Subject: Wall panel to switch our sites between mains and standby generator

Hello,

We fit standby generators of up to 275 kVA to farms, cold stores and small factories. For these we need an automatic transfer switch panel that hangs on the plant-room wall, feeds the site from mains or generator, and starts and stops the engine by itself. We expect to buy 500 a year. Your works cost should stay under 2,200 euros.

The supply is 400 V, 50 Hz, three phases and neutral, at 400 A. The panel must survive 15 kA for a short time; our installers fit protection upstream. The two sources must never be connected together, whatever fails. Once the new source is steady, the changeover itself may take 2 seconds.

If the motor or the electronics die, one person must be able to change over by hand with no more than 150 N, and nothing may start moving by itself meanwhile. For work on the site, the load must be isolated from both sources and held so by a padlock with a 6 mm shackle.

On the wall it may take up 700 mm in width, 1200 in height and 300 in depth, and it may weigh 95 kg. Plant rooms are dusty, get hosed down and reach 40 °C, so we need IP55 with the door shut. The door opens with the usual 5 mm double-bit key, and by at least 100 degrees. With it open, nobody should touch the main live parts by accident, yet fuses and hand operation must be within reach.

All cables come from below, the main ones with M10 lugs and the earths with M8. The engine gives us a 12 V battery and wants a dry start contact, plus 230 V, 16 A for its heater and charger.

IEC 60947-6-1 and IEC 61439-1 apply.

Regards,
Purchasing, standby power

---

**What the site asks of the panel**

Four cases size the design:

- Continuous current: 400 A in a closed box at 40 °C.
- Fault: 15 kA, with a first peak of about 30 kA.
- Changeover: the contacts must part quickly, whoever or whatever drives them.
- Hand: 150 N on a handle gripped 110 mm from its axis gives 150 × 0.11 = 16.5 N m.

The switch must also stay where it is without any supply, and have a true off position.

**One shaft for two sources**

| Choice | Alternative | Why it loses |
|---|---|---|
| One changeover switch, I-O-II | Two interlocked contactors | An ordinary contactor drops out with its coil and has no hand drive |
| Two decks, one behind the other | Eight poles in a row | The switch grows from 336 to 512 mm. That fits a 700 mm cabinet, but the bridges span 176 mm and must cross each other |
| Spring throws the contacts | Motor turns them directly | At 2.1 rad/s and 37 mm radius the tips move at 0.08 m/s, and an 11 mm gap takes 0.14 s to open |
| Body of 2 mm sheet | 3 mm sheet | 1.4 m² × 1 mm adds 11 kg and takes the panel to 96 kg |

Each deck has four poles at 44 mm pitch with their rotors splined into one line, mains in front and generator behind. Mitre gears of 16:16 turn the two lines in opposite senses from one output shaft. At O both are open; 60° one way closes the mains, and 60° the other way the generator. No relay or program is needed to keep the main contacts of the two sources apart. The keyed hexagons, and splines with one gap filled, let gears and rotors go onto their shafts only one way; the mitre gears must still be meshed at the right tooth.

**Copper that stays cool and holds in a fault**

Bridges and risers are 30 × 10 mm: 400 / 300 = 1.3 A/mm². The terminals, 25 × 6, carry 2.7, and up to 4.8 beside the bolt hole, where the lug or bar lying on them takes over. Each pole has two blades that grip a fixed knife at either end. At the pin's hole they carry 400 / (2 × 15.7 × 4) = 3.2 A/mm². The neutral blades are 18 mm wide instead of 16, so they make first and break last.

The blades lie 9 mm apart between centres and share the current, so a fault draws them together onto the knife: 2×10⁻⁷ × 15,000² × 52 / 9 = 260 N at the peak.

Losses are put at 70 W. Through 1.4 m² of free wall at 5 W/m²K that is a mean rise of 10 K, so we plan without vents, which would make IP55 harder to reach. The air at the top and the copper run hotter, and the installer's cables add their heat; the temperature-rise test must show whether the closed box copes.

**A spring that neither hand nor motor can slow down**

The motor gives 2.3 N m at 150 rpm. Spur stages of 22:50 and 17:56 make 7.49:1, so the winder turns at 120°/s with 2.3 × 7.49 × 0.92 = 15.8 N m. The spring and the detent ask for up to 11.

The winder first runs through 53° of lost motion and winds a torsion spring, while a star-shaped detent holds the output shaft. Then a dog on the winder forces the roller out of its notch, and the spring throws the contacts over. We estimate 1.3 m/s at the blades. A rotary dashpot brakes them.

A tooth clutch, fed with the motor, opens without current. The hand then turns only the spur gears, even if the motor has seized.

**Hand, padlock and motor kept apart**

A selector on the operator's face cuts the motor. In case it is forgotten, the handle's hub presses a feeler beside the socket as it comes home. That nudges a latch by 3.5° and cuts the motor's enabling circuit.

Pulled out by 14°, the same latch traps the winder and brings an eye to a hasp for the padlock. A finger on it must enter a notch in a gate that turns with the contacts. The latch therefore comes out only at O.

Motor and clutch run on the engine's 12 V battery, as the controller does. At 230 V they would need a relay that both sources reach, and a contact that arcs across or breaks could join them there. With a motor of an estimated 75% efficiency they draw (40 / 0.75 + 8) / 12 = 5.1 A. A 10 A fuse of their own keeps a stalled motor from cutting off the controller. The motor board needs no rectifier, but gets relays and tracks for the motor's stall current.

**A cabinet around 217 mm of switch**

The padlock eye reaches 212 mm in front of the mounting plate, and the selector's paddle 217 as it is thrown, which makes the cabinet 250 deep. At 600 wide it leaves room beside the switch for a wiring duct and the earth bar. The control gear sits above on a DIN rail.

The front rim of the body stands 5 mm from the door's sheet and squeezes a 7 mm foam gasket by 29%. A blank plate closes the floor, for the installer to cut. A clear guard covers the power section and leaves the operator free.

**What 500 a year buys**

| Pieces | Material | Process and what it asks |
|---|---|---|
| Body, door | Steel DC01, 2 and 2.5 mm | Laser, brake, weld, powder coat; inside radii of 1 and 1.5 |
| Mounting plate, control plate, stiffeners | Galvanised steel | Laser and brake; no coating afterwards |
| Pole shells, rotors, end cover | BMC | Pressed; draft, rounded roots |
| Terminals, contacts | Copper ETP, silvered | Stamped; knives brazed in |
| Bridges, risers | Copper ETP | Flat bar, sawn, bent, drilled; inside radius of one thickness |
| Switch frame, gear plate, front plate | Steel S235, 3 and 4 mm | Laser, the frame also folded; bearing seats reamed |
| Output shaft, rotor stubs, winder | Steel C45 | Turned and milled |
| Sector, wheel, pinions | 42CrMo4 | Hobbed, nitrided |
| Covers, controller case | PC-ABS V0 | Injection moulded; drafted walls |
| Guard | PC, 4 mm | Cut, one hot bend |

The cost aim settles two things. The sheet parts of cabinet and switch frame get no press tools, since 500 sets a year wouldn't repay them. All eight poles use the same two shells, so two tools make 16 mouldings a panel, 4,000 a year from each.

We buy the gear motor, clutch, dashpot, mitre gears, bushes, microswitches, relays, fuse holders, ducts and standard fasteners.

**From bench to wall**

1. Weld and coat body and door.
2. Braze the contacts, load the rotors and close each pole.
3. Build shaft, detent, motor, gears and front plate into the switch frame; hook in the detent spring once both ends are held.
4. Stack the poles and clamp them with insulated tie rods; add gate, pointer, covers, latch and copper.
5. Bolt switch, control plate and earth bar to the mounting plate and wire it.
6. Lift the plate onto its four studs; fit the guard.
7. Hang the equipped door, hook in its stay and close the floor.

**Check against the brief**

| Target | Verdict |
|---|---|
| Under 2,200 euros | Not costed, which has to be done before release; served by laser-cut sheet, two shell tools and bought drive parts |
| 700 × 1200 × 300 mm on the wall | Met: 600 × 1090 × 273 over brackets and controller keys |
| 95 kg | Met: 85 kg |
| 400 A at 40 °C | To be tested; the blades carry 3.2 A/mm² |
| 15 kA | To be tested, with protection upstream |
| Sources never joined | Not met for "whatever fails": the main contacts are kept apart at every shaft angle while gears and splines are whole, but if one breaks, a deck can stay closed while the other closes; their strength against a welded contact is to be tested. Apart from the switch, both sources reach only the controller's sensing inputs |
| Changeover in 2 s | Met by calculation: 120° at 120°/s is 1.0 s, which leaves 1 s for starting and stopping; to be tested |
| By hand, 150 N | Met by calculation: 11 / 0.11 = 100 N, and (11 + 2.4) / 0.11 = 122 N at 120°/s once the winder has its damper; friction to be tested |
| No movement by itself | Not met: the motor is off once the selector is thrown or the handle is fully home, but while the handle goes in, only the selector keeps it off; and a handle that is let go halfway springs back, since the spring is then partly wound |
| Padlock at off, 6 mm shackle | Met for the shackle's fit: 7 mm hole, only at O; the strength of the hasp, which is moulded in PC-ABS with the cover, is to be worked out, and the insulation of the open gaps is to be tested |
| IP55 | To be tested |
| Double-bit key; door 100° | Met: 5 mm key; 120° |
| No accidental touch, access kept | Access kept, touch not yet prevented: the guard covers the front, but a hand can reach behind it through the √(69² + 30²) = 75 mm between its top flange and the lower duct, and under its foot, 133 mm above the floor; once closed there, to be tested with the test finger |
| Cables and engine | Met for M10 and M8 joints, blank floor plate, 12 V feed, dry contact and fused 16 A outlet; bending room for the load cables is to be tested. Starting and stopping the engine unattended isn't shown: the controller's software is still to be worked out and tested |
| IEC 60947-6-1, 61439-1 | To be tested |

Trade-offs we accept:

- Each open gap is an estimated 14 mm at O, but only 11 while the other source is on.
- Neighbouring phase bars have 14 mm of air between them and no barriers, so the enclosure must keep dust out.
- The sensing wires ahead of the fuses rely on short-circuit-proof PTFE insulation and sleeves.
- The battery's wires ahead of the controller's and the motor's fuses are plain 1 mm², so the installer must fuse the 12 V feed at the battery, with 16 A at most.
- The switch can be padlocked at off only, not on a chosen source.
- The load leaves at the top of the switch, so its cables must pass beside the switch on their way from the floor.

**What is to be done next**

The model that follows has none of these changes yet, and all hold up its release:

1. Put a switch into the handle's holder that cuts the motor as soon as the handle is drawn out. A handle left out then stops automatic changeover. The stored pin ends 2 mm short of the cover, whose wall is 2.5 mm thick: what carries its stroke to the switch, and where that sits among the selector's leads, has to be worked out.
2. Add a damper to the winder's gears, so that the handle comes back without a blow. At half the motor's reserve, (15.8 − 11) / 2 = 2.4 N m at 120°/s, it holds the grip to about 2.1 × 0.11 × 11 / 2.4 = 1.1 m/s; its room and the return are to be tested. It slows the handle but doesn't hold it, so the need stays missed until something that holds it has been worked out.
3. Add an interlock that acts directly between the front and rear rotor of each pole, so that a broken gear or spline can't leave both closed. Its form and room have to be worked out.
4. Extend the guard back to the control section at the top, and close it round the cables at the foot.

design.py (build123d, millimetres) builds the pieces and their assembly, and ends with product, the parts list, where each made piece names the folder of its shop programs. Its other words: bodies: what moves as one, the first standing still; joins: how the copies of a body hold; joints: a tree, each at 0 in the pose drawn; stops: copies that meet at the end of a range; loops: pins that close a linkage; couples: gears, screws, belts and cables; followers: pushed along until they touch; springs: their two ends; order: each copy with the way it comes from, and how far; show: about six seconds of the product at work; stands: false if it is held, hung or bolted down; mounted: what a wall, door or bench holds; along: threaded on before the wire is fixed; window: a spring in windows of both bodies; yearly: how many are made in a year; spec: the ratings, loads, sizes and flows of such a product; drives: what moves each axis; tools: tool points with their payload; harnesses: wires and cables with their ends, holds and runs, cut to length. Part 1 of 6:

FILE: design.py
"""Wall-mounted automatic transfer switch panel, 400 A, four poles, with a motorised I-O-II changeover switch."""

import math

from build123d import *


DRAFT = 1  # of all mouldings; half of it in bores and on ribs
ROOT_R = 0.6  # where their walls, ribs and bosses meet the floor
SHUT_OFF = 3  # draft where core and cavity shut on each other

# Cabinet. Heights count from its underside, depths (y) from the door's face.
WIDTH, HEIGHT, DEPTH = 600, 1000, 250
SHEET, BEND_R, BACK_W = 2, 1, 570
EDGE_BREAK = 0.4  # ground on the cut edges of body and door that a hand meets
RIM_Y, RIM, SEAL_Y, SEAL_LAND = 22, 23, 7.5, 9  # rain gutter round the opening
GLAND_Y, GLAND_OPENING, GLAND_PLATE = 150, (510, 150), (546, 186)
GLAND_T, GLAND_SEAL_T, GLAND_GAP, GLAND_R, OPENING_R = 3, 3, 2, 20, 22
GLAND_STANDOFF, GLAND_WASHER = (4, 7.1, SHEET + GLAND_GAP), (4.3, 9, 0.8)  # bore, outside, length: the stand-offs are the screws' threads and the gasket's stops
GLAND_SCREWS = [(x, y) for x in range(-220, 221, 110) for y in (-84, 84)] + [(-264, 0), (264, 0)]
GLAND_FIXINGS = [(x, GLAND_Y + y) for x, y in GLAND_SCREWS]
LIFT = 8  # off the wall, the cabinet stands on the gland plate's screws
PLATE_STUDS = [(x, z) for z in (45, 955) for x in (-255, 255)]
STUD_COLLAR, STUD_TAPPED, STUD_DRILLED = 18, 8.5, 11
WALL_BRACKET, STUD_FLANGE, STUD_L = (90, 50, 4), 0.8, 16  # bracket: reach, width, thickness
WALL_CRANK, WALL_SET_OFF, WALL_HOLE = (20, 40), 8, 72  # from the stud
BODY_EARTH = (60, 560)  # depth and height of the stud on the right wall
STRAP_TIE, TIE_MOUNT_H = 50, 5  # the earth strap is tied this far under each stud
WALL_BONDS, GLAND_BOND = [(110, 110), (75, 100)], (235, 95)  # earth studs: depth and height on the right wall; x and depth on the gland plate

# Door
DOOR_W, DOOR_H, DOOR_D = 594, 994, 18
DOOR_T, DOOR_R, DOOR_SEAM = 2.5, 1.5, 0.5
GASKET_INSET, GASKET_W, GASKET_T = 11, 12, 7
HINGE_X, HINGE_Y, HINGE_Z, DOOR_SWING = 290.5, 11, (150, 500, 850), 120
HINGE_PIN, HINGE_BORE, KNUCKLE_D, KNUCKLE_L, LUG_L, LUG_W, HINGE_NOTCH = 5, 5.3, 8, 20, 40, 10, 2
HINGE_PIN_L = LUG_L + 2 * KNUCKLE_L  # a spring pin, tight in both knuckles and free in the lug
HINGE_HOLE, HINGE_SCREWS = 4.5, [(-6, z) for z in (-12, 12)]  # from the hinge's middle
HINGE_SWING, HINGE_SEAL = 127, (4.5, 7, 1)  # the swing with the stay unhooked
STAY_PIVOT, STAY_L, STAY_SLOT_Y, STAY_Z = (HINGE_X - 180, 20), 360, 42, 30  # the stay lies just above the sill
STAY_LINK, STAY_T, STAY_BRACKET_L, STAY_EDGE = (20, 4), 2.5, 80, 14  # link: width and thickness
STAY_PIN, STAY_SHANK, STAY_HOLE, STAY_HEAD = 10, 9.9, 10.4, (14, 2.5)
LOCK_X, LOCK_Z, LOCK_D, LOCK_FLATS, LOCK_SQUARE = -257, (90, 910), 22, 20, 8
LOCK_HEAD, LOCK_BIT = 25, (2, 12, 6)  # bit: wide, long, high
LOCK_SEAL_T, LOCK_SEAL_GAP = 1, 0.8  # flat seal under the head
LOCK_THREAD, LOCK_BORES, LOCK_SEAT, LOCK_GROOVE = 16, (16, 11), 12, (13.6, 6, 8)
CAM_LEVEL, CAM_REACH, CAM_SHOULDER, CAM_W, CAM_NECK, CAM_T, CAM_PLAY, CAM_LEAD = RIM_Y + SHEET, 34, 18, 22, 10, 3, 0.1, (2.5, 10)  # lead-in: rise and angle
STIFFENER_X, STIFFENER_L, STIFFENER_STUDS = 224, 900, (-400, 0, 400)
STIFFENER_W, STIFFENER_D, STIFFENER_HOLES, STIFFENER_HOLE_LEVEL = 30, 22, range(-400, 401, 25), 14
DOOR_DUCT_Z, DOOR_EARTH = 733, (256, 560)
CONDUIT_D, CLIP_H, DOOR_CLIP_X, BODY_CLIP = 25.5, 31, 186, (184, 766)  # clips of the conduit

# Controller. Places count from its middle; keys and lamps as seen from the front, sockets as seen from behind.
CONTROLLER_Z, BEZEL, BEZEL_D, CUTOUT, CASE_WALL = 866, (244, 178), 10, (218, 159), 2
CUTOUT_HOLES = [(x, y) for x in (-115, 115) for y in (-66, 66)]  # for controllers that are screwed on
SKIRT, SKIRT_D, SKIRT_WALL, OVERLAY, OVERLAY_T = (216, 157), 8, 1.3, (228, 162), 0.5
CASE_FLOOR, CASE_RIB = OVERLAY_T + CASE_WALL - BEZEL_D, 1.2
BACK, BACK_D, BACK_WALL, BAY, BAY_D, BAY_SLOPE = (215, 122), 30, 2, (48, 54), 10, 19
VENT, VENT_DEPTH, VENT_PITCH, VENT_COUNT = (3.6, 10), 8, 8.1, 25
BACK_BOSS, INSERT_D, INSERT_L = 7.4, 4, 6
BOARD, BOARD_LEVEL, BOARD_T = (209, 150), 4, 1.6
CASE_HOLE = 3.7  # for the screws in case and board; it takes up the scatter of the back's shrinkage
WINDOW, WINDOW_AT, LENS_T = (70, 39), (-26, 21), 1
BEZEL_SEAL_T, BEZEL_SEAL_GAP, SEAL_RIB, SEAL_RIB_AT = 3, 2, 1, 3.5  # the rib lies this far outside the skirt
KEY_D, LAMP_D = 15, 2.5
KEY_SEAT, KEY_RING, KEY_RING_LEVEL, LAMP_COLLAR = 18.2, (8, 12, 0.5), BOARD_LEVEL - 1.5, (3.5, 0.8)
DISPLAY_T, DISPLAY_SEAL_T = 10, 2
DISPLAY_PINS = [(-WINDOW_AT[0] - WINDOW[0] / 2, WINDOW_AT[1] + 2.54 * k) for k in range(-3, 4)]
KEYS = [(61, 44.5), (41, 24.5), (61, 24.5), (81, 24.5), (41, 4.5), (61, 4.5), (90.5, -23.5), (90.5, -43.5), (-68, -33.5), (-28, -33.5)]
START_KEYS = [(7, -33.5), (35, -33.5)]
LAMPS = [(-89, 29), (-79, 29), (-83, -20), (-68, -20), (-48, -20), (-28, -20), (-13, -20), (54, -22.5), (54, -33.5), (54, -44.5)]
CASE_SCREWS = [(x, s * y) for x, y in ((-76, 53), (13, 53), (97, 10)) for s in (-1, 1)]  # under the overlay, clear of the mains tracks
BOARD_LEDGES = [(x, 1) for x in (-98, -55, -31, 15, 60, 99)] + [(x, -1) for x in (-98, -56, -24, 9, 39.5, 63.5, 99)]  # place and row
CLAMP_X, CLAMP_Y, CLAMP_W, CLAMP_T, CLAMP_TOP, CLAMP_SCREW = 112, 43, 14, 2, 23, 25
CLAMP_SEAT, CLAMP_NECK, CLAMP_LIP, CLAMP_WALL = 15, 3.5, 3, 3.5  # level of the notch's roof; heights of the hook; the back's wall there
CLAMP_NOTCH = (CLAMP_W + 0.6, CLAMP_SEAT - SKIRT_D, CLAMP_WALL)  # wide at its roof, high and deep
CLAMP_HOLE, WELD_NUT = 5, (7, 3.5)  # nut DIN 928 M4: across and high
SOCKET_ROW, DSUB_AT, RJ45_AT, USB_AT, TAB_AT = 68.5, (-94, 0), (-78, 3), (-88, 69.2), (-77, 68.5)
SOCKET_PEGS = {DSUB_AT: (3.2, (0, -12.5), (0, 12.5)), RJ45_AT: (3.2, (-5.7, -3), (5.7, -3)), USB_AT: (2.3, (-6, -1.1), (6, -1.1))}  # hole, and places from the socket
SOCKETS = {  # poles, pitch, places along the row, row (1 upper, -1 lower)
    "Supply plug": (2, 5.08, [-63.5], 1), "Output plug": (4, 3.81, [-44], 1), "Sensing plug": (7, 5.08, [-9, 39.5, 80], 1),
    "Bus plug": (6, 5.08, [-40.5, 81], -1), "Input plug": (8, 3.81, [-7], -1), "Analogue plug": (7, 3.81, [24.5], -1), "Start plug": (4, 5.08, [51.5], -1)}
SPARE_PLACES = (-90.5, -77, -63.5)  # bare pads for three more headers

# Mounting plate. Levels count from its face toward the door.
PLATE_Y, PLATE_W, PLATE_H, PLATE_T, PLATE_FLANGE, PLATE_FOLD = 230, 550, 934, 3, 17, 240
SPARE_HOLES = {  # by diameter: the plate is pierced for other sizes of switch too
    13: [(-159, 657)],
    9: [(-206, 568), (-203, 503), (-166, 503), (-147, 503), (58, 510), (203, 583), (224, 513)],
    6.5: [(-254, 657), (-99, 513), (-51, 544), (-51, 504), (-17, 535), (-2, 575), (17, 566), (168, 657), (175, 583), (48, 458), (-252, 109), (168, 109)],
    4: [(-258, 695), (-211, 695), (-258, 630), (-211, 630), (-258, 600), (-234, 573), (214, 589), (-165, 251)]}
GUARD_Y, GUARD_T, GUARD_W, GUARD_Z, GUARD_FLANGE = 35, 4, 548, (135, 686), 52
GUARD_WINDOW = (-215, 29, 45)  # from the handle's axis: left, right, half the height
GUARD_NOTCH = [(-26, -71, 9), (-3, -77, 10), (21.5, -77, 12)]  # 3 clear of the latch, in or out
GUARD_SCREW_X, GUARD_SCREW_Z, BRACKET_T, BRACKET_STUD = 264, (200, 650), 2, 24
BRACKET_REACH = WIDTH / 2 - SHEET - GUARD_SCREW_X
EARTH_X, EARTH_Z, EARTH_BAR, EARTH_LEVEL = 252, (84, 252), (25, 5), 35
EARTH_POSTS, EARTH_BOLTS, EARTH_SCREW, EARTH_HOLE = (101, 236), (133, 172), 207, 9
EARTH_POST, EARTH_POST_TAPPED = 17, [(0, 14), (EARTH_LEVEL, 14.5)]  # across flats; from and to

# Control section
CONTROL_Z, CONTROL_X, CONTROL_H, CONTROL_LEVEL, CONTROL_T, CONTROL_FOOT, CONTROL_HOLE = 821, (-254, 244), 218, 14, 2.5, 21, 7
CONTROL_BOLTS = [(x, y) for x in (CONTROL_X[0] - 9.5, CONTROL_X[1] + 9.5) for y in (-57, 57)]
RAIL_X, RAIL_L, RAIL_H, RAIL_T, RIVET_D = -19, 454, 7.5, 1, 4.8
RAIL_PITCH, RAIL_SLOTS = 25, 18
RAIL_RIVETS = [(RAIL_X + slot * RAIL_PITCH, 0) for slot in (-8.5, -1.5, 6.5)]
DUCT_WALL, DUCT_HOOK, SLOT_ROOT, SLOT_BARB, SLOT_NECK = 1.5, 2.3, 12, 40, 66
DUCTS = {  # length, width, height, pitch and width of the slots, fixing holes
    "upper": (495, 40, 60, (10, 5), (-220, 0, 220)), "lower": (493, 40, 60, (10, 5), (-220, 0, 220)), "link": (129, 25, 60, (10, 5), (-45, 45)),
    "long": (450, 25, 80, (10, 4), (-200, 0, 200)), "door": (412, 40, 80, (10, 4), (-165, 0, 165))}
DUCT_GAPS = {  # fingers broken out for a bundle: first slot, last slot, side
    "upper": [(225, 245, -1)], "lower": [(215, 235, 1)], "link": [], "long": [(-195, -175, 1), (-25, -5, 1)], "door": [(55, 65, 1), (85, 95, 1)]}
UPPER_DUCT, LOWER_DUCT, LINK_DUCT, LONG_DUCT = (-12.5, 85), (-3.5, -85), (222.5, 0), (248.5, 485)
LONG_LID_DROP = 77  # the lid leaves the duct's top open for the door conduit
MODULE = 17.5
FUSE_X = [-135 + MODULE * k for k in range(10)]
CARRIER_PIVOT, FUSE_LEVEL = (-17, 53.5), 46
TERMINAL_X = [104 + 18 * pair + 8 * k for pair in range(3) for k in range(2)]
PARTITION_X = [x + 5 for x in TERMINAL_X[1::2]]
DECK_TERMINAL_X, END_STOP_X, SLIM_RELAY_X = (-154.75, 157, 163), (-147.75, 35.25, 96, 170), -166

# Changeover switch. Places count from the handle's axis, levels from the mounting plate.
SHAFT_X, SWITCH_Z, THROW = -20, 364, 60
POLE_W, POLE_H, DECK, POLE_WALL, MECHANISM_W, OPERATOR_W, END_W = 44, 120, 88, 3, 48, 92, 10
POLE_ROOT_R, POLE_CORNER_R = POLE_WALL / 2, 2  # inside, along the floor and upright
REAR_DECK = 52
FRONT_DECK = REAR_DECK + DECK
POLE_X = [MECHANISM_W / 2 + POLE_W * (k + 0.5) for k in range(4)]  # N, L1, L2, L3
TIE_RODS, TIE_ROD_L = [(x, y) for x in (-29, 29) for y in (-50, 50)], 206
TIE_BOSS, TIE_HOLE, TIE_SPIGOT, POLE_SPIGOT, SPIGOT_PLAY = 11.5, 6.2, (8.5, 4), (41, 1.4), 0.2  # spigots: across and high
TIE_SLEEVE = (5, 5.6, 4 * POLE_W + END_W - 1)
PANE, PANE_T, PANE_SET = (31, 40), 1.5, 2.6
PANE_FRAME = (5.4, 64)  # the wall is thicker round the pane's groove: thick and long
TERMINAL_W, TERMINAL_T, TERMINAL_ROOT, TERMINAL_HOLE, BOLT_HOLE = 25, 6, 41, 80, 11  # for a lug M10
TERMINAL_SLOT, TERMINAL_MOUTH = (TERMINAL_T + 0.1, TERMINAL_W / 2 + 0.05), 0.8  # in each shell: wide and high; the depth of its flared mouth
KNIFE_W, KNIFE_T, KNIFE_TIP, KNIFE_HEEL, KNIFE_LEAD = 13, 5, 26, POLE_H / 2 - POLE_WALL - 0.1, (0.7, 15)  # lead-in: fall and angle
KNIFE_TOE, KNIFE_SLANT, KNIFE_EDGE_L, RUNNER_L = (KNIFE_W / 2, KNIFE_TIP), 68, 26, 10  # the leading edge slants outward from the toe, and goes on as the arc's runner
BLADE_R, BLADE_W, BLADE_T = 38, 16, 4
NEUTRAL_W, BLADE_WAIST, LEAF_W = 18, 20, (18, 10)  # leaf: at its hole and at its ends
BLADE_BOW, BLADE_PIN, LEAF_T, LEAF_PRELOAD = 3, (4, 22), 0.8, 4.5  # preload in degrees at each inner bend
ROTOR_D, ROTOR_W, ROTOR_FLATS, ROTOR_NECK, JOURNAL_D, ROTOR_SOCKET = 46, 25, 42, 41, 38, 7
ROTOR_FLOAT = 0.7  # between the floors of its shells
SPLINE, SPLINE_TEETH, SPLINE_R, SPLINE_PLAY, STUB_HEAD = (23, 31), 6, (1.6, 0.6), 0.15, MECHANISM_W / 2 + 0.2  # at root and tip
BLADE_HOLE, BLADE_PIN_DRILLED = BLADE_PIN[0] + 0.3, BLADE_PIN[1] + 1.4  # drilled: to the drill's point
ARC_ANGLE, ARC_PITCH, ARC_R, ARC_NOTCH, ARC_T, TERMINAL_SEAT_Y = 37, 3.7, (26, 49), (8.5, 39, 42), 1.2, 48.3  # notch: half its width, its shoulder and its root
ARC_PLACES = [Rot(0, 0, ARC_ANGLE) * Pos((1.5 - k) * ARC_PITCH, 0) for k in range(4)]
FILTER, FILTER_AT, FILTER_RIB, ARC_VENT = (7, 13, POLE_W - 2 * POLE_WALL), (37.1, 38.5), 2, (3, 28)  # in a pocket on the rear wall
BAR_W, BAR_T, BAR_R, BRIDGE_TOP = 30, 10, 10, 111
RISER_LEVEL = REAR_DECK - (TERMINAL_T + BAR_T) / 2
RISERS = {  # height and level of each corner, and of the end
    "L1": [(238, RISER_LEVEL)], "L2": [(117, RISER_LEVEL), (117, 121), (238, 121)], "L3": [(110, RISER_LEVEL), (141, 75), (261, 75)]}
RISER_HOLE, RISER_TAP = 15, 40  # from the end; the hole takes a lug M10
RISER_FOOT = (TERMINAL_HOLE - RISER_HOLE, RISER_LEVEL)
LOOM_Y, LOOM_LEVEL = -71, 109  # the sensing wires are tied up between the decks, clear of the studs
BRIDGE_SPAN, BRIDGE_SKIM = DECK - TERMINAL_T, 0.5  # over its two milled faces, and what the mill takes off each
BRIDGE_LEG, BRIDGE_BACK = (BRIDGE_SPAN - BAR_T) / 2 + BRIDGE_SKIM, BRIDGE_TOP - BAR_T / 2 - TERMINAL_HOLE
BRIDGE_PATH = [(-TERMINAL_W / 2, -BRIDGE_LEG), (BRIDGE_BACK, -BRIDGE_LEG), (BRIDGE_BACK, BRIDGE_LEG), (-TERMINAL_W / 2, BRIDGE_LEG)]
COVER_FRONT, COVER_SHOULDER, COVER_BAND, COVER_WALL = 200, 190, 84, 2.5
SELECTOR_AT, SELECTOR_TILT, SELECTOR_DEPTH, HOLDER_AT, HOLDER_L = (-107, 12.5), 25, 16, (9, 155), 16
SQUARE, HANDLE_ENTRY, HANDLE_HUB, HANDLE_L, HANDLE_ARM, HANDLE_H, HANDLE_WALL = 10, 14, 46, 128, 18, 38, 3
HANDLE_RIB, HANDLE_RIBS, HUB_RIB_LEVEL = 1.8, (45, 70, 95), 10
HOLDER_BOSS, HOLDER_PAD, HOLDER_PAD_T, HOLDER_SLEEVE = 7, 18, 5, 4.5  # the sleeve ends this far from the cover
HANDLE_KEY = (4, 18)  # a cross hole in the pin, and its level
SQUARE_R = HANDLE_WALL / 2  # the pin's round corners leave no notch in the plastic over it
SQUARE_KEY, SQUARE_LEAD, SOCKET_MOUTH = 2.5, 1, 13  # one corner of the square is cut off, so that the handle enters only as the pointer lies
BALL_CASE, BALL_D, BALL_PROUD, BALL_LEVEL, BALL_HOLE = (5, 6), 4, 0.8, -9, 3  # spring ball in the handle's pin, and its hole in the winder
OPERATOR_LEFT, HOLDER_SCREWS = -MECHANISM_W / 2 - OPERATOR_W - END_W, [(0, -17.5), (0, 17.5)]
COVER_SEAM, COLLAR_TOP = Plane.YZ.offset(-MECHANISM_W / 2), COVER_FRONT + 8
COLLAR, COLLAR_NOTCH, LABEL_PAD, LABEL_AT = (46, 39), (6, 42.5), (45, 11), (0, -34.5)  # collar: outside and bore
TONGUE_W, TONGUE_TIP, TONGUE_SLOT, TONGUE_SLOT_AT, TONGUE_HOLE_AT, CLIP_PRONGS = 32, -64.5, (9, 6), (4, -56.5), (7, -47), (-22, -33)
COVER_EYE, COVER_EYE_AT, COVER_WELL, COVER_WELLS = (3.5, 5), (19, 25), (4, 1.2), [(x, y) for x in (-20, 20) for y in (-54, 54)]  # well: across and deep
COLLAR_RIB, COLLAR_RIB_AT = (3, 3, 1.5), (0, 14.5)
END_GROOVE, END_GROOVES = (1.2, 2.8), (-33, 33)  # wide, and its floor under the cover's front
COVER_RIB, COVER_RIB_LEVELS = 1.5, (35, 65, 95, 125)

# Mechanism and motor operator. The star's notch at O holds 9 N m, so the drive spring is fully wound before the winder's dog forces the roller out at 55 degrees;
# the greased contacts, which take 3 N m, are then driven home by the spring and the next notch, whether motor or hand turns
FRAME_T, FRAME_H, GEAR_PLATE, FRONT_PLATE, FRONT_PLATE_T = 3, 156, 120, 188, 4
FRAME_WALL_H, FRAME_SHOULDER, FRAME_TENON = 111, 30.5, (33, 37)  # shoulders and tenons count from the middle
GEAR_PLATE_HALF, GEAR_PLATE_BAY = [(-115, 53), (-22, 53), (-13, 30)], 39  # the bay clears a mitre gear
FRONT_PLATE_LEFT, FRONT_PLATE_NOTCH = -112, (-97, -8)  # the notch clears the selector
FRAME_BOLTS = [(x, y) for x in (-106, -34) for y in (-69, 69)]
COVER_SCREWS, COVER_FOOT, COVER_HOLE = [(x, y) for x in (-70, -13) for y in (-70, 70)], 3, 3.6
REAR_PILLARS, FRONT_PILLARS, PILLAR_D = [(-108, 45), (-108, -45), (-30, -45)], [(-62, 30), (-62, -30), (-104, -23)], 10
MITRE_MODULE, MITRE_TEETH, MITRE_FACE, MITRE_BACK, MITRE_HUB = 2, 16, 11, 19, 24  # faces count from the apex
SECTOR_MODULE, SECTOR_TEETH, SECTOR_CUT, COUNTER_TEETH, SECTOR_LEVEL, SECTOR_T = 1.25, 56, 21, 17, 181, 6
WHEEL_MODULE, WHEEL_TEETH, PINION_TEETH, COUNTER_SHIM = 1, 50, 22, (8, 14, 2)  # the shims under the wheel set the countershaft's float
WHEEL_LEVEL = GEAR_PLATE + FRAME_T + 1 + COUNTER_SHIM[2]
COUNTER_X = -SECTOR_MODULE * (SECTOR_TEETH + COUNTER_TEETH) / 2
MOTOR_X = COUNTER_X - WHEEL_MODULE * (WHEEL_TEETH + PINION_TEETH) / 2
SHAFT_HEX, HUB_HEX, SHAFT_JOURNAL, SHAFT_LEAD, SPACER = 12, 12.1, 10, 1.5, (14, 18)
STUB_HEX = SHAFT_HEX - 0.06  # it slips into the mitre gear's broached bore
SHIM, END_FLOAT = (14, 20, 1), 0.2  # the rear pack of shims sets the mitres' mesh, the front one the float
MOTOR_CIRCLE, MOTOR_SHAFT, MOTOR_TAIL, PINION_T, PINION_PLAY = 35, (8, 7), 16, 10, 0.04  # shaft: across, and over its flats
PINION_LEVEL = WHEEL_LEVEL - 1
CLUTCH_D, CLUTCH_HUB, CLUTCH_SLEEVE, CLUTCH_LEVELS = 42, (14, 12), 16, (11, 15, 20, 33)  # levels from the pinion's rear face: armature, teeth, magnet, end
PINION_SEAT = (CLUTCH_HUB[0] + PINION_PLAY, CLUTCH_HUB[1] + 0.1)  # the round centres the pinion, and the flats drive it; retaining compound fills their play
CLUTCH_BEARING, CLUTCH_BEARINGS = 24, ((12, 14), (26, 31))  # across, and the levels of those of armature and magnet
CLUTCH_PIN, CLUTCH_PIN_R, CLUTCH_TAB = (3, 30), 25, (10, 1.5)  # the pin keeps the magnet from turning; tab: width and thickness
COUNTER_D, WHEEL_HUB, WHEEL_T, WHEEL_PIN, SHOULDER_R = 8, (16, 7), 8, 3, 0.6
COUNTER_PINION = (SECTOR_LEVEL - GEAR_PLATE, SECTOR_LEVEL + SECTOR_T - END_FLOAT - GEAR_PLATE)
OUTPUT_SEAT, ROTOR_SEAT, WINDER_SEAT, COUNTER_SEAT, MOTOR_SEAT = 13, 25, 21, 10, 25  # reamed for the bushes and the motor's pilot
WINDER_D, SECTOR_SEAT, SECTOR_HUB, SOCKET_DEPTH, SOCKET_PILOT = 18, (21.5, 18.2), 23.5, 15, 10.3
POINTER_R, POINTER_T, POINTER_TAIL = 12, 3, (18.5, 9)  # tail: reach and width
POINTER_PIN, POINTER_PIN_R = (3, 50), 15  # from the driver to the pointer
PILLAR_TAPPED, PILLAR_DRILLED, HOOK_GROOVE, PIVOT_D, PIVOT_CLIP = 12, 15, (8, 3.5), 12, 10  # groove: root and width
BACKLASH, COUNTERSINK = 0.06, 8.96  # backlash in modules
LOST_MOTION, WINDER_PIN_R, DRIVER_PIN_R, DRIVE_PIN, DRIVER_LEVEL, DRIVER_T = 53, 28, 35, 6, 158, 4
DRIVER_HUB, DRIVER_FLANK, DRIVER_PIN_L, DOG_R, WINDER_STOP = 10.5, 54, 21.6, 11, THROW + 4
DOG_FLANK = 180 - DRIVER_FLANK - LOST_MOTION
PILOT_BUSH_L, WINDER_REAR, WINDER_FRONT, DRIVE_PIN_HEAD = 15, DRIVER_LEVEL + DRIVER_T + END_FLOAT + 1, COLLAR_TOP - 3, (9, 0.7)
COIL_R, COIL_WIRE, COIL_PITCH, COIL_TURNS, COIL_LEVEL = 21, (4.7, 2.3), 2.45, 6, 163.5  # flat wire, coiled on edge
ARBOR_D, ARBOR_OFFSET, ARBOR_REACH, ARBOR_FLANGE = 33, 2.6, 18.3, (42, 1.2)  # offset toward the pins, where the coil bears on it; flange: across and thick
COUNTER_JOURNAL, DRIVE_PIN_SEAT = COUNTER_D - 0.04, DRIVE_PIN + 0.025
COIL_LEG, COIL_KNEE, COIL_TIP, COIL_PRELOAD = (DRIVE_PIN + COIL_WIRE[0]) / 2, 7, -DRIVER_PIN_R - 4, 45
COIL_SHORT = math.degrees(math.asin((COIL_KNEE - COIL_LEG) / (COIL_R + COIL_KNEE)))  # by which each end falls short of a full turn
STAR_R, STAR_T, ROLLER_D, LEVER_T = 17, 6, 12, 3
STAR_CROWN, STAR_HORN = (5, 14.4), 23.5  # crown: offset toward the notch at O, and radius
DASHPOT_CASE, DASHPOT_HUB, DASHPOT_ARM, DASHPOT_LEVEL = (40, 16), (20, 18), (16, 3), REAR_DECK + MITRE_HUB  # across and long; arm: width and thickness
DASHPOT_VANES, STAR_LEVEL = (32, 10), (REAR_DECK + FRONT_DECK + DASHPOT_HUB[1]) / 2
LEVER_PIVOT, LEVER_TAIL, DETENT_SPRING = (-21, 20), 25, (18, 3, 96.5)  # spring: outside, wire, fitted length
DETENT_FREE, DETENT_COILS, LEVER_PIN, LEVER_PIN_END = 80, 17, 5, 4
TRIP_R, TRIP_LIFT, TRIP_T, TRIP_LEVEL, MICRO_T = 17, 2.2, 10, 4, 10.3
TRIP_LOBE, TRIP_WEB, TRIP_HUB = 8, 2, 17
MICRO_AT, MICRO_HOLES, MICRO_TABS, MICRO_TAB_END = (-7, -28), [(-18, -22.8), (4.2, -33.1)], (-16, -9, -2), -42
MOTOR_BOARD_LEVEL, MOTOR_BOARD_POSTS, MOTOR_BOARD_EDGE = 163, [(x, y) for x in (-99, -47) for y in (-36, 36)], 53
MOTOR_BOARD_X, MOTOR_BOARD_W, GROMMET_AT, BOARD_POST_L = -77, 71, (-60, -44), MOTOR_BOARD_LEVEL - GEAR_PLATE - FRAME_T
LEAD_PADS = {"motor": ((-88, -28.5), 5), "limits": ((-61, -38.6), 3), "clutch": ((-88, -26), 5)}  # place and pitch of J1, J2 and J8
LEAD_PLUGS = {"selector": (-108, 36), "latch": (-50, -22)}  # J3 and J7
MOTOR_PLUGS = {"Power": (3, -82, -1), "Command": (5, -56, -1), "Status": (6, -58, 1)}  # poles, place, edge

# Locking latch. It lies on the front plate, and its tongue shows under the collar. It pulls out only while its fork finds the winder pin's nose and its finger the notch in the gate,
# which turns with the contacts. Its eye then meets the cover's hasp, in front of the guard, for a padlock. The handle's hub moves it a little by the feeler.
# Either way it lets go of the switch that enables the motor
LATCH_LEVEL, LATCH_T, LATCH_PIVOT, LATCH_SWING, LATCH_NUDGE = FRONT_PLATE + FRONT_PLATE_T, 2.5, (-36, -30), 14, 3.5
LATCH_SLIT = (LATCH_T + 0.7, (MECHANISM_W + TONGUE_W) / 2 + 1, COVER_WALL + 1)  # in the cover: wide at its closed end, long and deep
LATCH_PIN, LATCH_PIN_HEAD, LATCH_CLIP = 6, (10, 1.5), 5
GATE_R, GATE_T, GATE_LEVEL, GATE_NOTCH = 18, 4, LATCH_LEVEL + 0.3, 5.6
FINGER_W, FINGER_T, FINGER_TIP, FINGER_NOSE, FINGER_PAD, FINGER_PAD_AT = 4, 2, (-20.5, 14.3), 14, (16, 12), (-38, 16.5)  # nose: degrees about the pivot
EYE_R, EYE_ANGLE, EYE_W, EYE_CORNER, EYE_LEVEL, SHACKLE_HOLE = 56.5, -24, 14, 6, 205, 7  # the eye's outer face, from the pivot; for shackles to 6.4
HASP_T, HASP_GAP, LIP_LEVEL, LIP_T = 4, 1.5, 185, 3.5
LIP_OUTLINE = [(-23, -58), (-23, -63.5, 3), (-4, -63.5, 10), (8.5, -75.5, 1.5), (22, -58)]
FEELER_AT, FEELER_D, FEELER_STEM, FEELER_CONE, FEELER_TRAVEL, FEELER_BUSH, FEELER_BOSS = (0, -22), 6, 3.9, 40, 2.5, (4, 7, 4), 11
FEELER_SHOULDER = COLLAR_TOP - FEELER_BUSH[2]
LATCH_EDGE, FEELER_STOP = FEELER_AT[1] - 0.8, 1.6  # the feeler's cone bears on this edge, and stops in this hole of the front plate
LATCH_OUTLINE = [(TONGUE_W / 2, TONGUE_TIP, TONGUE_W / 2), (TONGUE_W / 2, LATCH_EDGE, 2), (-4.5, LATCH_EDGE, 1), (-4.5, -18, 1), (-14, -11.5, 4), (-24, -14), (-28, 0), (-24, 15), (-15, 27),
                 (-15, 37, 3), (-26, 37, 8), (-66, 19, 8), (-82, -15, 3), (-40, -37, 8), (-TONGUE_W / 2, -35, 3), (-TONGUE_W / 2, TONGUE_TIP, 9)]
LATCH_PEGS, SPRING_PEG, PEG, PEG_NECK = [(-76, -12), (-62, 14)], (-91, 14), (4, 12), (2.8, 1.4)  # in the latch for switch and spring, and in the front plate; neck: across and wide
LATCH_SPRING, LATCH_SPRING_LEVEL, LATCH_SPRING_FREE, LATCH_SPRING_COILS = (6, 0.6, 32.4), 184.5, 24, 26
LATCH_SWITCH, LATCH_SWITCH_AT, LATCH_SWITCH_TRAVEL = (20, 10, 6.4), (-78.75, -19.7), 1.5
LATCH_SWITCH_HOLES = [(LATCH_SWITCH_AT[0] + x, LATCH_SWITCH_AT[1] - 2.5) for x in (-4.75, 4.75)]

NUTS = {5: (8, 4.7), 6: (10, 5.2), 8: (13, 6.8), 10: (16, 8.4), 22: (27, 5)}  # across flats, height
BOLT_HEADS = {5: 3.5, 6: 4, 8: 5.3, 10: 6.4}
WASHERS = {5: (5.3, 10, 1), 6: (6.4, 12, 1.6), 8: (8.4, 16, 1.6), 10: (10.5, 20, 2)}
PITCHES = {2: 0.4, 3: 0.5, 4: 0.7, 5: 0.8, 6: 1, 8: 1.25, 22: 1.5}
PAN_HEADS = {2.9: (5.5, 2.4), 3: (5.6, 2.4), 3.5: (6.6, 2.9), 4: (8, 3.1), 4.2: (8, 3.5), 5: (9.5, 3.7), 6: (12, 4.6)}
CLINCH_NUTS = {5: (6.4, 8.7, 2), 6: (8.7, 11, 4)}  # hole in the sheet, across, height
CAP_HEADS, BUTTON_HEAD = {2: 3.8, 3: 5.5, 4: 7, 5: 8.5, 6: 10}, (7.6, 2.2)
E_CLIPS = {4: (9, 0.7), 5: (11, 0.7), 8: (16, 1), 10: (20, 1.2)}  # DIN 6799, by the groove: across, thickness
CUT = Mode.SUBTRACT


# ---------------------------------------------------------------- features that many pieces share

def block(x0, x1, y0, y1, z0, z1, mode=Mode.ADD):
    with Locations(((x0 + x1) / 2, (y0 + y1) / 2, (z0 + z1) / 2)):
        Box(abs(x1 - x0), abs(y1 - y0), abs(z1 - z0), mode=mode)


def boss(d, z0, z1, places=((0, 0),), mode=Mode.ADD):
    with Locations([(x, y, (z0 + z1) / 2) for x, y in places]):
        Cylinder(d / 2, abs(z1 - z0), mode=mode)


def drill(d, z0, z1, places=((0, 0),)):
    boss(d, z0, z1, places, CUT)


def cross_drill(d, length, places, axis="x"):
    with Locations(places):
        Cylinder(d / 2, length, rotation=(0, 90, 0) if axis == "x" else (90, 0, 0), mode=CUT)


def polar(r, angle):
    return r * math.cos(math.radians(angle)), r * math.sin(math.radians(angle))


def outline(points):
    """A face through corners (x, y) or (x, y, radius)."""
    with BuildSketch(mode=Mode.PRIVATE) as face:
        corners = [p[:2] for p in points]
        clockwise = sum(a[0] * b[1] - a[1] * b[0] for a, b in zip(corners, corners[1:] + corners[:1])) < 0
        Polygon(corners[::-1] if clockwise else corners, align=None)
        for x, y, r in (p for p in points if len(p) > 2):
            fillet(face.vertices().sort_by_distance((x, y, 0))[0], r)
    return face.sketch


def both_sides(half):
    """Corners right of the y axis, and their mirror images."""
    return half + [(-p[0], *p[1:]) for p in reversed(half)]


def folded(path, t, r):
    """The section of a sheet t thick along a middle line, bent to the inside radius r."""
    points = [Vector(p) for p in path]
    ways = [(b - a).normalized() for a, b in zip(points, points[1:])]
    left, right = [], []
    for p, a, b in zip(points, ways[:1] + ways, ways + ways[-1:]):
        out = Vector(-(a + b).Y, (a + b).X) * (t / 2 / (1 + a.dot(b)))
        turn = a.cross(b).Z
        radii = ((), ()) if abs(turn) < 1e-9 else ((r,), (r + t,)) if turn > 0 else ((r + t,), (r,))
        left.append(((p + out).X, (p + out).Y, *radii[0]))
        right.append(((p - out).X, (p - out).Y, *radii[1]))
    return outline(right + left[::-1])


def edge_break(middle, length, first, second):
    """The plane and the length of the chamfer on an edge between the faces that look these two ways."""
    out = Vector(first) + Vector(second)
    return Plane(Vector(middle) - out * EDGE_BREAK / 2, Vector(first).cross(Vector(second)), out), length


def break_edges(edges):
    for plane, length in edges:
        extrude(Face.make_rect(length, 3 * EDGE_BREAK, plane), EDGE_BREAK, mode=CUT)


def turned(profile, mode=Mode.ADD):
    """Revolves corners (radius, z) about the z axis."""
    revolve(Plane.XZ * outline(profile), Axis.Z, mode=mode)


def ring_groove(root, first, last):
    turned([(root / 2, first), (root, first), (root, last), (root / 2, last)], CUT)


def clip_seat(root, level):
    return root, level, level + E_CLIPS[root][1] + 0.05


def pad(size, z0, z1, r=0, at=(0, 0), taper=0, mode=Mode.ADD):
    """A rounded rectangle from z0 to z1, narrowing by the taper."""
    with BuildSketch(Plane.XY.offset(z0), mode=Mode.PRIVATE) as face:
        with Locations(at):
            RectangleRounded(*size, r) if r else Rectangle(*size)
    extrude(face.sketch, z1 - z0, taper=taper, mode=mode)


def grown(size, by):
    return size[0] + 2 * by, size[1] + 2 * by


def drafted_boss(d, z0, z1, places=((0, 0),), mode=Mode.ADD, draft=DRAFT):
    """d across at z0, narrowing toward z1."""
    with Locations([(x, y, (z0 + z1) / 2) for x, y in places]):
        Cone(d / 2, d / 2 - abs(z1 - z0) * math.tan(math.radians(draft)), abs(z1 - z0), rotation=(0 if z1 > z0 else 180, 0, 0), mode=mode)


def round_roots(faces, floor, r=ROOT_R):
    """Rounds all that rises from a moulding's floor, which lies in that plane."""
    fillet(faces.filter_by(lambda face: face.is_coplanar(floor)).edges(), r)


def rim_notch(wide, high, deep):
    """An opening in a moulding's wall, from the rim on z = 0 up to a roof so wide; the wall's outside faces +x at the origin. It leans on all sides, and so stands out of the wall as a wedge."""
    fall, lean = (high * math.tan(math.radians(angle)) for angle in (DRAFT, SHUT_OFF))
    with BuildPart(mode=Mode.PRIVATE) as notch:
        extrude(Plane.XZ * outline([(-deep - fall, 0), (lean - fall, 0), (-fall, high), (-deep, high)]), wide + lean, both=True)
        extrude(Plane.YZ * outline(both_sides([(wide / 2 + lean, 0), (wide / 2, high)])), deep + lean, both=True, mode=Mode.INTERSECT)
    return notch.part


def hexagon(flats, z0, z1, mode=Mode.ADD, taper=0):
    extrude(Pos(0, 0, z0) * outline([polar(flats / math.sqrt(3), 60 * k) for k in range(6)]), z1 - z0, taper=taper, mode=mode)


def keyed_hexagon(flats, z0, z1, mode=Mode.ADD):
    """The corner on +x is flattened, so that a hub goes on only one way."""
    with BuildSketch(Plane.XY.offset(z0), mode=Mode.PRIVATE) as face:
        RegularPolygon(flats / 2, 6, major_radius=False)
        with Locations((flats + 0.1, 0)):
            Rectangle(flats, flats, mode=CUT)
    extrude(face.sketch, z1 - z0, mode=mode)


def wedge(r, first, last):
    """Covers a sector of radius r between two angles."""
    return outline([(0, 0), *(polar(2 * r, first + k * (last - first) / 3) for k in range(4))])


def arc_slot(r, first, last, wide):
    with BuildSketch(mode=Mode.PRIVATE) as slot:
        SlotArc(Edge.make_three_point_arc(*[polar(r, angle) for angle in (first, (first + last) / 2, last)]), wide)
    return slot.sketch


def spline(play, root_r=SPLINE_R[0]):
    """Teeth with radial flanks, which don't burst their socket. One gap is filled, so that a rotor goes on only one way."""
    (root, tip), half = (d / 2 for d in SPLINE), 90 / SPLINE_TEETH
    with BuildSketch(mode=Mode.PRIVATE) as face:
        Circle(tip)
        with PolarLocations(0, SPLINE_TEETH - 1, 4 * half, 360 - 4 * half):
            add(wedge(tip, -half, half), mode=CUT)
        Circle(root)
        roots, tips = (face.vertices().filter_by(lambda v: abs(Vector(v).length - r) < 0.01 and abs(v.Y) > 1) for r in (root, tip))
        fillet(roots, root_r)
        fillet([face.vertices().sort_by_distance(v)[0] for v in tips], SPLINE_R[1])
        offset(amount=play / 2)
    return face.sketch


def two_flats(d, flats, z0, z1, places=((0, 0),), mode=Mode.ADD):
    with BuildSketch(Plane.XY.offset(z0), mode=Mode.PRIVATE) as face:
        Circle(d / 2)
        Rectangle(flats, d + 1, mode=Mode.INTERSECT)
    for x, y in places:
        extrude(Pos(x, y) * face.sketch, z1 - z0, mode=mode)


def flank(module, teeth, backlash):
    """Radius and half the tooth's angle at the root, and at three points of the 20 degree involute."""
    pitch, pressure = module * teeth / 2, math.radians(20)
    base, root, tip = pitch * math.cos(pressure), pitch - 1.25 * module, pitch + module
    rows = []
    for r in (max(base, root + 0.2 * module), pitch, tip):
        a = math.acos(base / r)
        rows.append((r, math.degrees((math.pi * module / 2 - backlash) / (2 * pitch) + math.tan(pressure) - pressure - math.tan(a) + a)))
    return [(root, rows[0][1]), *rows]


def gear_face(module, teeth, first, toothed):
    """A spur gear with a tooth at the angle first, or its blank."""
    if not toothed:
        return Face(Wire.make_circle(module * (teeth / 2 + 1)))
    rows, step = flank(module, teeth, BACKLASH * module), 360 / teeth
    up, down = ([polar(r, first + s * a) for r, a in rows] for s in (-1, 1))
    with BuildLine(mode=Mode.PRIVATE) as tooth:
        for side in (up, down):
            Line(side[0], side[1])
            ThreePointArc(*side[1:])
        ThreePointArc(up[3], polar(rows[3][0], first), down[3])
        ThreePointArc(down[0], polar(rows[0][0], first + step / 2), polar(rows[0][0], first + step - rows[0][1]))
    return Face(Wire([edge.rotate(Axis.Z, k * step) for k in range(teeth) for edge in tooth.edges()]))


# ---------------------------------------------------------------- standard parts

def make_ring(bore, outside, length):
    with BuildPart() as ring:
        boss(outside, 0, length)
        drill(bore, 0, length)
    return ring.part


def make_washer(d):
    return make_ring(*WASHERS[d])


def hex_head(flats, high):
    hexagon(flats, 0, high)
    turned([(0, 0), (0.49 * flats, 0), (0.6 * flats, 0.07 * flats), (0.6 * flats, high - 0.07 * flats), (0.49 * flats, high), (0, high)], Mode.INTERSECT)


def shank(d, length, pointed=False):
    tip, run = (0.1 * d, 0.8 * d) if pointed else (0.38 * d, 0.12 * d)
    turned([(0, 0), (d / 2, 0), (d / 2, run - length), (tip, -length), (0, -length)])


def make_nut(d):
    with BuildPart() as nut:
        hex_head(*NUTS[d])
        drill(d, 0, NUTS[d][1])
    return nut.part


def make_bolt(d, length):
    with BuildPart() as bolt:
        hex_head(NUTS[d][0], BOLT_HEADS[d])
        shank(d, length)
    return bolt.part


def make_pan_screw(d, length, tapping=False):
    across, high = PAN_HEADS[d]
    with BuildPart() as screw:
        turned([(0, 0), (across / 2, 0), (across / 2, high, 0.55 * high), (0, high)])
        for size in ((0.5 * across, 0.2 * d), (0.2 * d, 0.5 * across)):
            pad(size, high / 2, high, mode=CUT)
        shank(d, length, tapping)
    return screw.part


def make_cap_screw(d, length):
    with BuildPart() as screw:
        boss(CAP_HEADS[d], 0, d)
        hexagon(0.8 * d, 0.45 * d, d, CUT)
        shank(d, length)
    return screw.part


def make_button_screw():
    across, high = BUTTON_HEAD
    with BuildPart() as screw:
        turned([(0, 0), (across / 2, 0), (across / 2, 0.15 * high), (0.36 * across, 0.8 * high, 3), (0.2 * across, high), (0, high)])
        hexagon(2.5, 0.4 * high, high, CUT)
        shank(4, 10)
    return screw.part


def make_countersunk_screw():
    with BuildPart() as screw:
        turned([(0, 0), (COUNTERSINK / 2, 0), (2, -2.48), (0, -2.48)])
        shank(4, 12)
        hexagon(2.5, -1.8, 0, CUT)
    return screw.part


def make_spring_pin(d, length):
    """Coiled; drawn at its free size."""
    with BuildPart() as pin:
        boss(d + 0.1, 0, length)
        chamfer(pin.edges().filter_by(GeomType.CIRCLE), d / 10)
        drill(d / 2, 0, length)
    return pin.part


def make_tie_rod():
    with BuildPart() as rod:
        shank(5, TIE_ROD_L)
    return rod.part


def make_weld_stud():
    with BuildPart() as stud:
        turned([(0, 0), (3.75, 0), (3.75, STUD_FLANGE), (3, STUD_FLANGE), (3, STUD_L - 0.6), (2.4, STUD_L), (0, STUD_L)])
    return stud.part


def make_clinch_nut(d):
    """Its body bears on z = 0, and its shank is pressed into the sheet."""
    hole, across, high = CLINCH_NUTS[d]
    with BuildPart() as nut:
        boss(across, 0, high)
        boss(hole, -0.9, 0)
        drill(d, -0.9, high)
    return nut.part


def make_weld_nut():
    across, high = WELD_NUT
    with BuildPart() as nut:
        pad((across, across), 0, high, 1)
        drill(4, 0, high)
    return nut.part


def make_heat_insert():
    with BuildPart() as insert:
        boss(INSERT_D, 0, -INSERT_L)
        drill(3, 0, -INSERT_L)
    return insert.part


def make_blind_rivet(grip):
    """As set; its head bears on z = 0."""
    r = RIVET_D / 2
    with BuildPart() as rivet:
        turned([(1.4, 1.6), (3.5, 1.6), (7, 0.5), (7, 0), (r, 0), (r, -grip), (r + 0.8, -grip), (r + 0.8, -grip - 3, 1.5), (0, -grip - 3), (0, -1), (1.4, -1)])
    return rivet.part


def make_e_clip(root):
    across, t = E_CLIPS[root]
    with BuildPart() as clip:
        boss(across, 0, t)
        drill(root, 0, t)
        pad((across, 0.85 * root), 0, t, at=(across / 2, 0), mode=CUT)
    return clip.part


def make_neck_pin():
    """Its pressed end lies at z = 0, its grooved end below; a spring hooks into the neck."""
    (d, length), (neck, wide), level = PEG, PEG_NECK, LATCH_SPRING_LEVEL - LATCH_LEVEL - LATCH_T
    with BuildPart() as pin:
        boss(d, -length, 0)
        boss(d + 0.06, -length / 2, 0)
        ring_groove(neck, level - wide / 2, level + wide / 2)
    return pin.part


def make_o_ring():
    with BuildPart() as ring:
        Torus(7.5, 0.75)
    return ring.part

def make_grommet():
    with BuildPart() as grommet:
        turned([(4, -2), (5.5, -2), (6.6, 0), (6, 0), (6, FRAME_T), (7.5, FRAME_T), (7.5, FRAME_T + 1.5, 1), (4, FRAME_T + 1.5)])
    return grommet.part


def make_bush(bore, outside, length, flange_d, flange_t):
    """Flanged sintered bush; the flange lies under z = 0."""
    with BuildPart() as bush:
        boss(outside + (0.03 if outside <= 18 else 0.045), 0, length)  # s7
        chamfer(bush.edges().sort_by(Axis.Z)[-1], 0.3)
        boss(flange_d, -flange_t, 0)
        drill(bore, -flange_t, length)
        chamfer(bush.edges().group_by(Axis.Z)[0].sort_by(SortBy.RADIUS)[0], 0.4)
    return bush.part


# ---------------------------------------------------------------- cabinet

def gutter(edge):
    """Middle line of the folds at a front edge, as (distance from the cabinet's middle, depth)."""
    h = SHEET / 2
    return [(edge - RIM + SEAL_LAND, SEAL_Y + h), (edge - RIM + h, SEAL_Y + h), (edge - RIM + h, RIM_Y + h), (edge - h, RIM_Y + h)]


def side_wall(s):
    """On the right (1) or the left (-1). It turns the rear corner, so that the seam lies in the back"""
    bend, x = SHEET + BEND_R, WIDTH / 2
    path = gutter(x) + [(x - SHEET / 2, DEPTH - SHEET / 2), (BACK_W / 2, DEPTH - SHEET / 2)]
    extrude(folded([(s * px, py) for px, py in path], SHEET, BEND_R), HEIGHT)
    for end, way in ((0, 1), (HEIGHT, -1)):  # notches for the folds of floor and roof
        block(-x, x, 0, RIM_Y + bend, end, end + way * bend, CUT)
        block(-x, x, 0, SEAL_Y + bend, end, end + way * (RIM - SEAL_LAND), CUT)
        block(RIM - bend - x, x - RIM + bend, 0, RIM_Y + bend, end, end + way * RIM, CUT)


LEFT_EDGES, RIGHT_EDGES, BACK_EDGES = ([edge_break((x, y, z), length, out, (0, 0, way)) for z, way in ((0, -1), (HEIGHT, 1))]
                                       for x, y, length, out in ((-WIDTH / 2, DEPTH / 2, DEPTH, (-1, 0, 0)), (WIDTH / 2, DEPTH / 2, DEPTH, (1, 0, 0)), (0, DEPTH, WIDTH, (0, 1, 0))))


def make_left_wall(edges=LEFT_EDGES + BACK_EDGES):
    with BuildPart() as wall:
        side_wall(-1)
        break_edges(edges)
    return wall.part


HINGE_HOLES = [(HINGE_X + x, RIM_Y + SHEET, middle + z) for middle in HINGE_Z for x, z in HINGE_SCREWS]


def make_right_wall(edges=RIGHT_EDGES + BACK_EDGES):
    with BuildPart() as wall:
        side_wall(1)
        break_edges(edges)
        cross_drill(HINGE_HOLE, 3 * SHEET, HINGE_HOLES, "y")
    return wall.part


def make_back_wall(edges=BACK_EDGES):
    with BuildPart() as wall:
        block(-BACK_W / 2, BACK_W / 2, DEPTH - SHEET, DEPTH, 0, HEIGHT)
        break_edges(edges)
        cross_drill(12.2, 2 * SHEET, [(x, DEPTH - SHEET / 2, z) for x, z in PLATE_STUDS], "y")
    return wall.part


def end_panel():
    """Roof or floor, its outer face on z = 0."""
    bend, x, back = SHEET + BEND_R, WIDTH / 2 - SHEET, DEPTH - SHEET
    extrude(Plane.YZ * folded([(y, -e) for e, y in gutter(0)] + [(back, SHEET / 2)], SHEET, BEND_R), x, both=True)
    for s in (-1, 1):
        block(s * (WIDTH / 2 - RIM + bend), s * x, 0, RIM_Y + bend, bend, RIM, CUT)
        block(s * (x - BEND_R), s * x, 0, RIM_Y + bend, 0, RIM, CUT)
        extrude(outline([(s * x, back), (s * (x - 1), back), (s * x, back - 1)]), SHEET, mode=CUT)


def make_roof():
    with BuildPart() as roof:
        end_panel()
    return roof.part


def make_floor():
    with BuildPart() as floor:
        end_panel()
        pad(GLAND_OPENING, 0, SHEET, OPENING_R, (0, GLAND_Y), mode=CUT)
        drill(GLAND_STANDOFF[1], 0, SHEET, GLAND_FIXINGS)
    return floor.part


def make_gland_plate():
    """Delivered blank: the installer cuts it to suit his cables. A stud beside one corner takes its earth lead."""
    with BuildPart() as plate:
        pad(GLAND_PLATE, 0, GLAND_T, GLAND_R)
        drill(4.8, 0, GLAND_T, GLAND_SCREWS)
    return plate.part


def make_gland_gasket():
    """Closed-cell EPDM like the door's. Squeezed by a third, down to the stand-offs, it loads each screw with 60 N."""
    with BuildPart() as gasket:
        pad(GLAND_PLATE, 0, GLAND_SEAL_T, GLAND_R)
        pad(GLAND_OPENING, 0, GLAND_SEAL_T, OPENING_R, mode=CUT)
        drill(GLAND_STANDOFF[1], 0, GLAND_SEAL_T, GLAND_SCREWS)
    return gasket.part


def make_plate_stud():
    """M8 for the mounting plate in front; a blind M8 for the wall fixing behind"""
    collar = DEPTH - SHEET - PLATE_Y - PLATE_T
    with BuildPart() as stud:
        turned([(0, -SHEET), (6, -SHEET), (6, 0), (STUD_COLLAR / 2, 0), (STUD_COLLAR / 2, collar), (4, collar), (4, collar + 14), (3, collar + 15), (0, collar + 15)])
        turned([(0, -SHEET), (4, -SHEET), (4, STUD_TAPPED), (3.4, STUD_TAPPED), (3.4, STUD_DRILLED), (0, STUD_DRILLED + 2)], CUT)
    return stud.part


def make_wall_bracket():
    """Delivered turned inward; the installer swings it out past roof or floor"""
    (reach, width, t), (first, last) = WALL_BRACKET, WALL_CRANK
    with BuildPart() as bracket:
        extrude(Plane.YZ * folded([(-first, t / 2), (first, t / 2), (last, WALL_SET_OFF + t / 2), (reach, WALL_SET_OFF + t / 2)], t, t), width / 2, both=True)
        drill(9, 0, t)
        drill(11, 0, WALL_SET_OFF + t, [(0, WALL_HOLE)])
    return bracket.part


def make_guard_bracket():
    """Its corner lies at the side wall, behind the guard"""
    h = BRACKET_T / 2
    with BuildPart() as bracket:
        extrude(folded([(-BRACKET_REACH - 9, h), (-h, h), (-h, BRACKET_STUD + 12)], BRACKET_T, BRACKET_T), 12.5, both=True)
        cross_drill(8, 2 * BRACKET_T, [(-h, BRACKET_STUD, 0)])
        cross_drill(CLINCH_NUTS[5][0], 2 * BRACKET_T, [(-BRACKET_REACH, h, 0)], "y")
    return bracket.part


def make_guard():
    """Its rear face lies on z = 0. The cut-out frees the operator, the handle's socket and the stored handle."""
    h, (left, right, y) = GUARD_T / 2, GUARD_WINDOW
    with BuildPart() as guard:
        extrude(Plane.YZ * folded([(GUARD_Z[0], h), (GUARD_Z[1] - h, h), (GUARD_Z[1] - h, GUARD_T - GUARD_FLANGE)], GUARD_T, GUARD_T), GUARD_W / 2, both=True)
        window = outline([(left, -y, 4), (GUARD_NOTCH[0][0], -y, 2), *GUARD_NOTCH, (GUARD_NOTCH[-1][0], -y, 2), (right, -y, 4), (right, y, 4), (left, y, 4)])
        extrude(Pos(SHAFT_X, SWITCH_Z) * window, GUARD_T, mode=CUT)
        drill(6, 0, GUARD_T, [(s * GUARD_SCREW_X, z) for s in (-1, 1) for z in GUARD_SCREW_Z])
    return guard.part


# ---------------------------------------------------------------- door

DOOR_EDGES = [  # the flanges' rims, the corners, and the notches for the hinges
    *(edge_break((s * DOOR_W / 2, 0, DOOR_D), DOOR_H, (s, 0, 0), (0, 0, 1)) for s in (-1, 1)),
    *(edge_break((0, s * DOOR_H / 2, DOOR_D), DOOR_W, (0, s, 0), (0, 0, 1)) for s in (-1, 1)),
    *(edge_break((x * DOOR_W / 2, y * DOOR_H / 2, DOOR_D / 2), DOOR_D, (x, 0, 0), (0, y, 0)) for x in (-1, 1) for y in (-1, 1)),
    *(edge_break((-DOOR_W / 2, z - HEIGHT / 2, HINGE_Y - HINGE_NOTCH), LUG_L + 1, (-1, 0, 0), (0, 0, 1)) for z in HINGE_Z)]
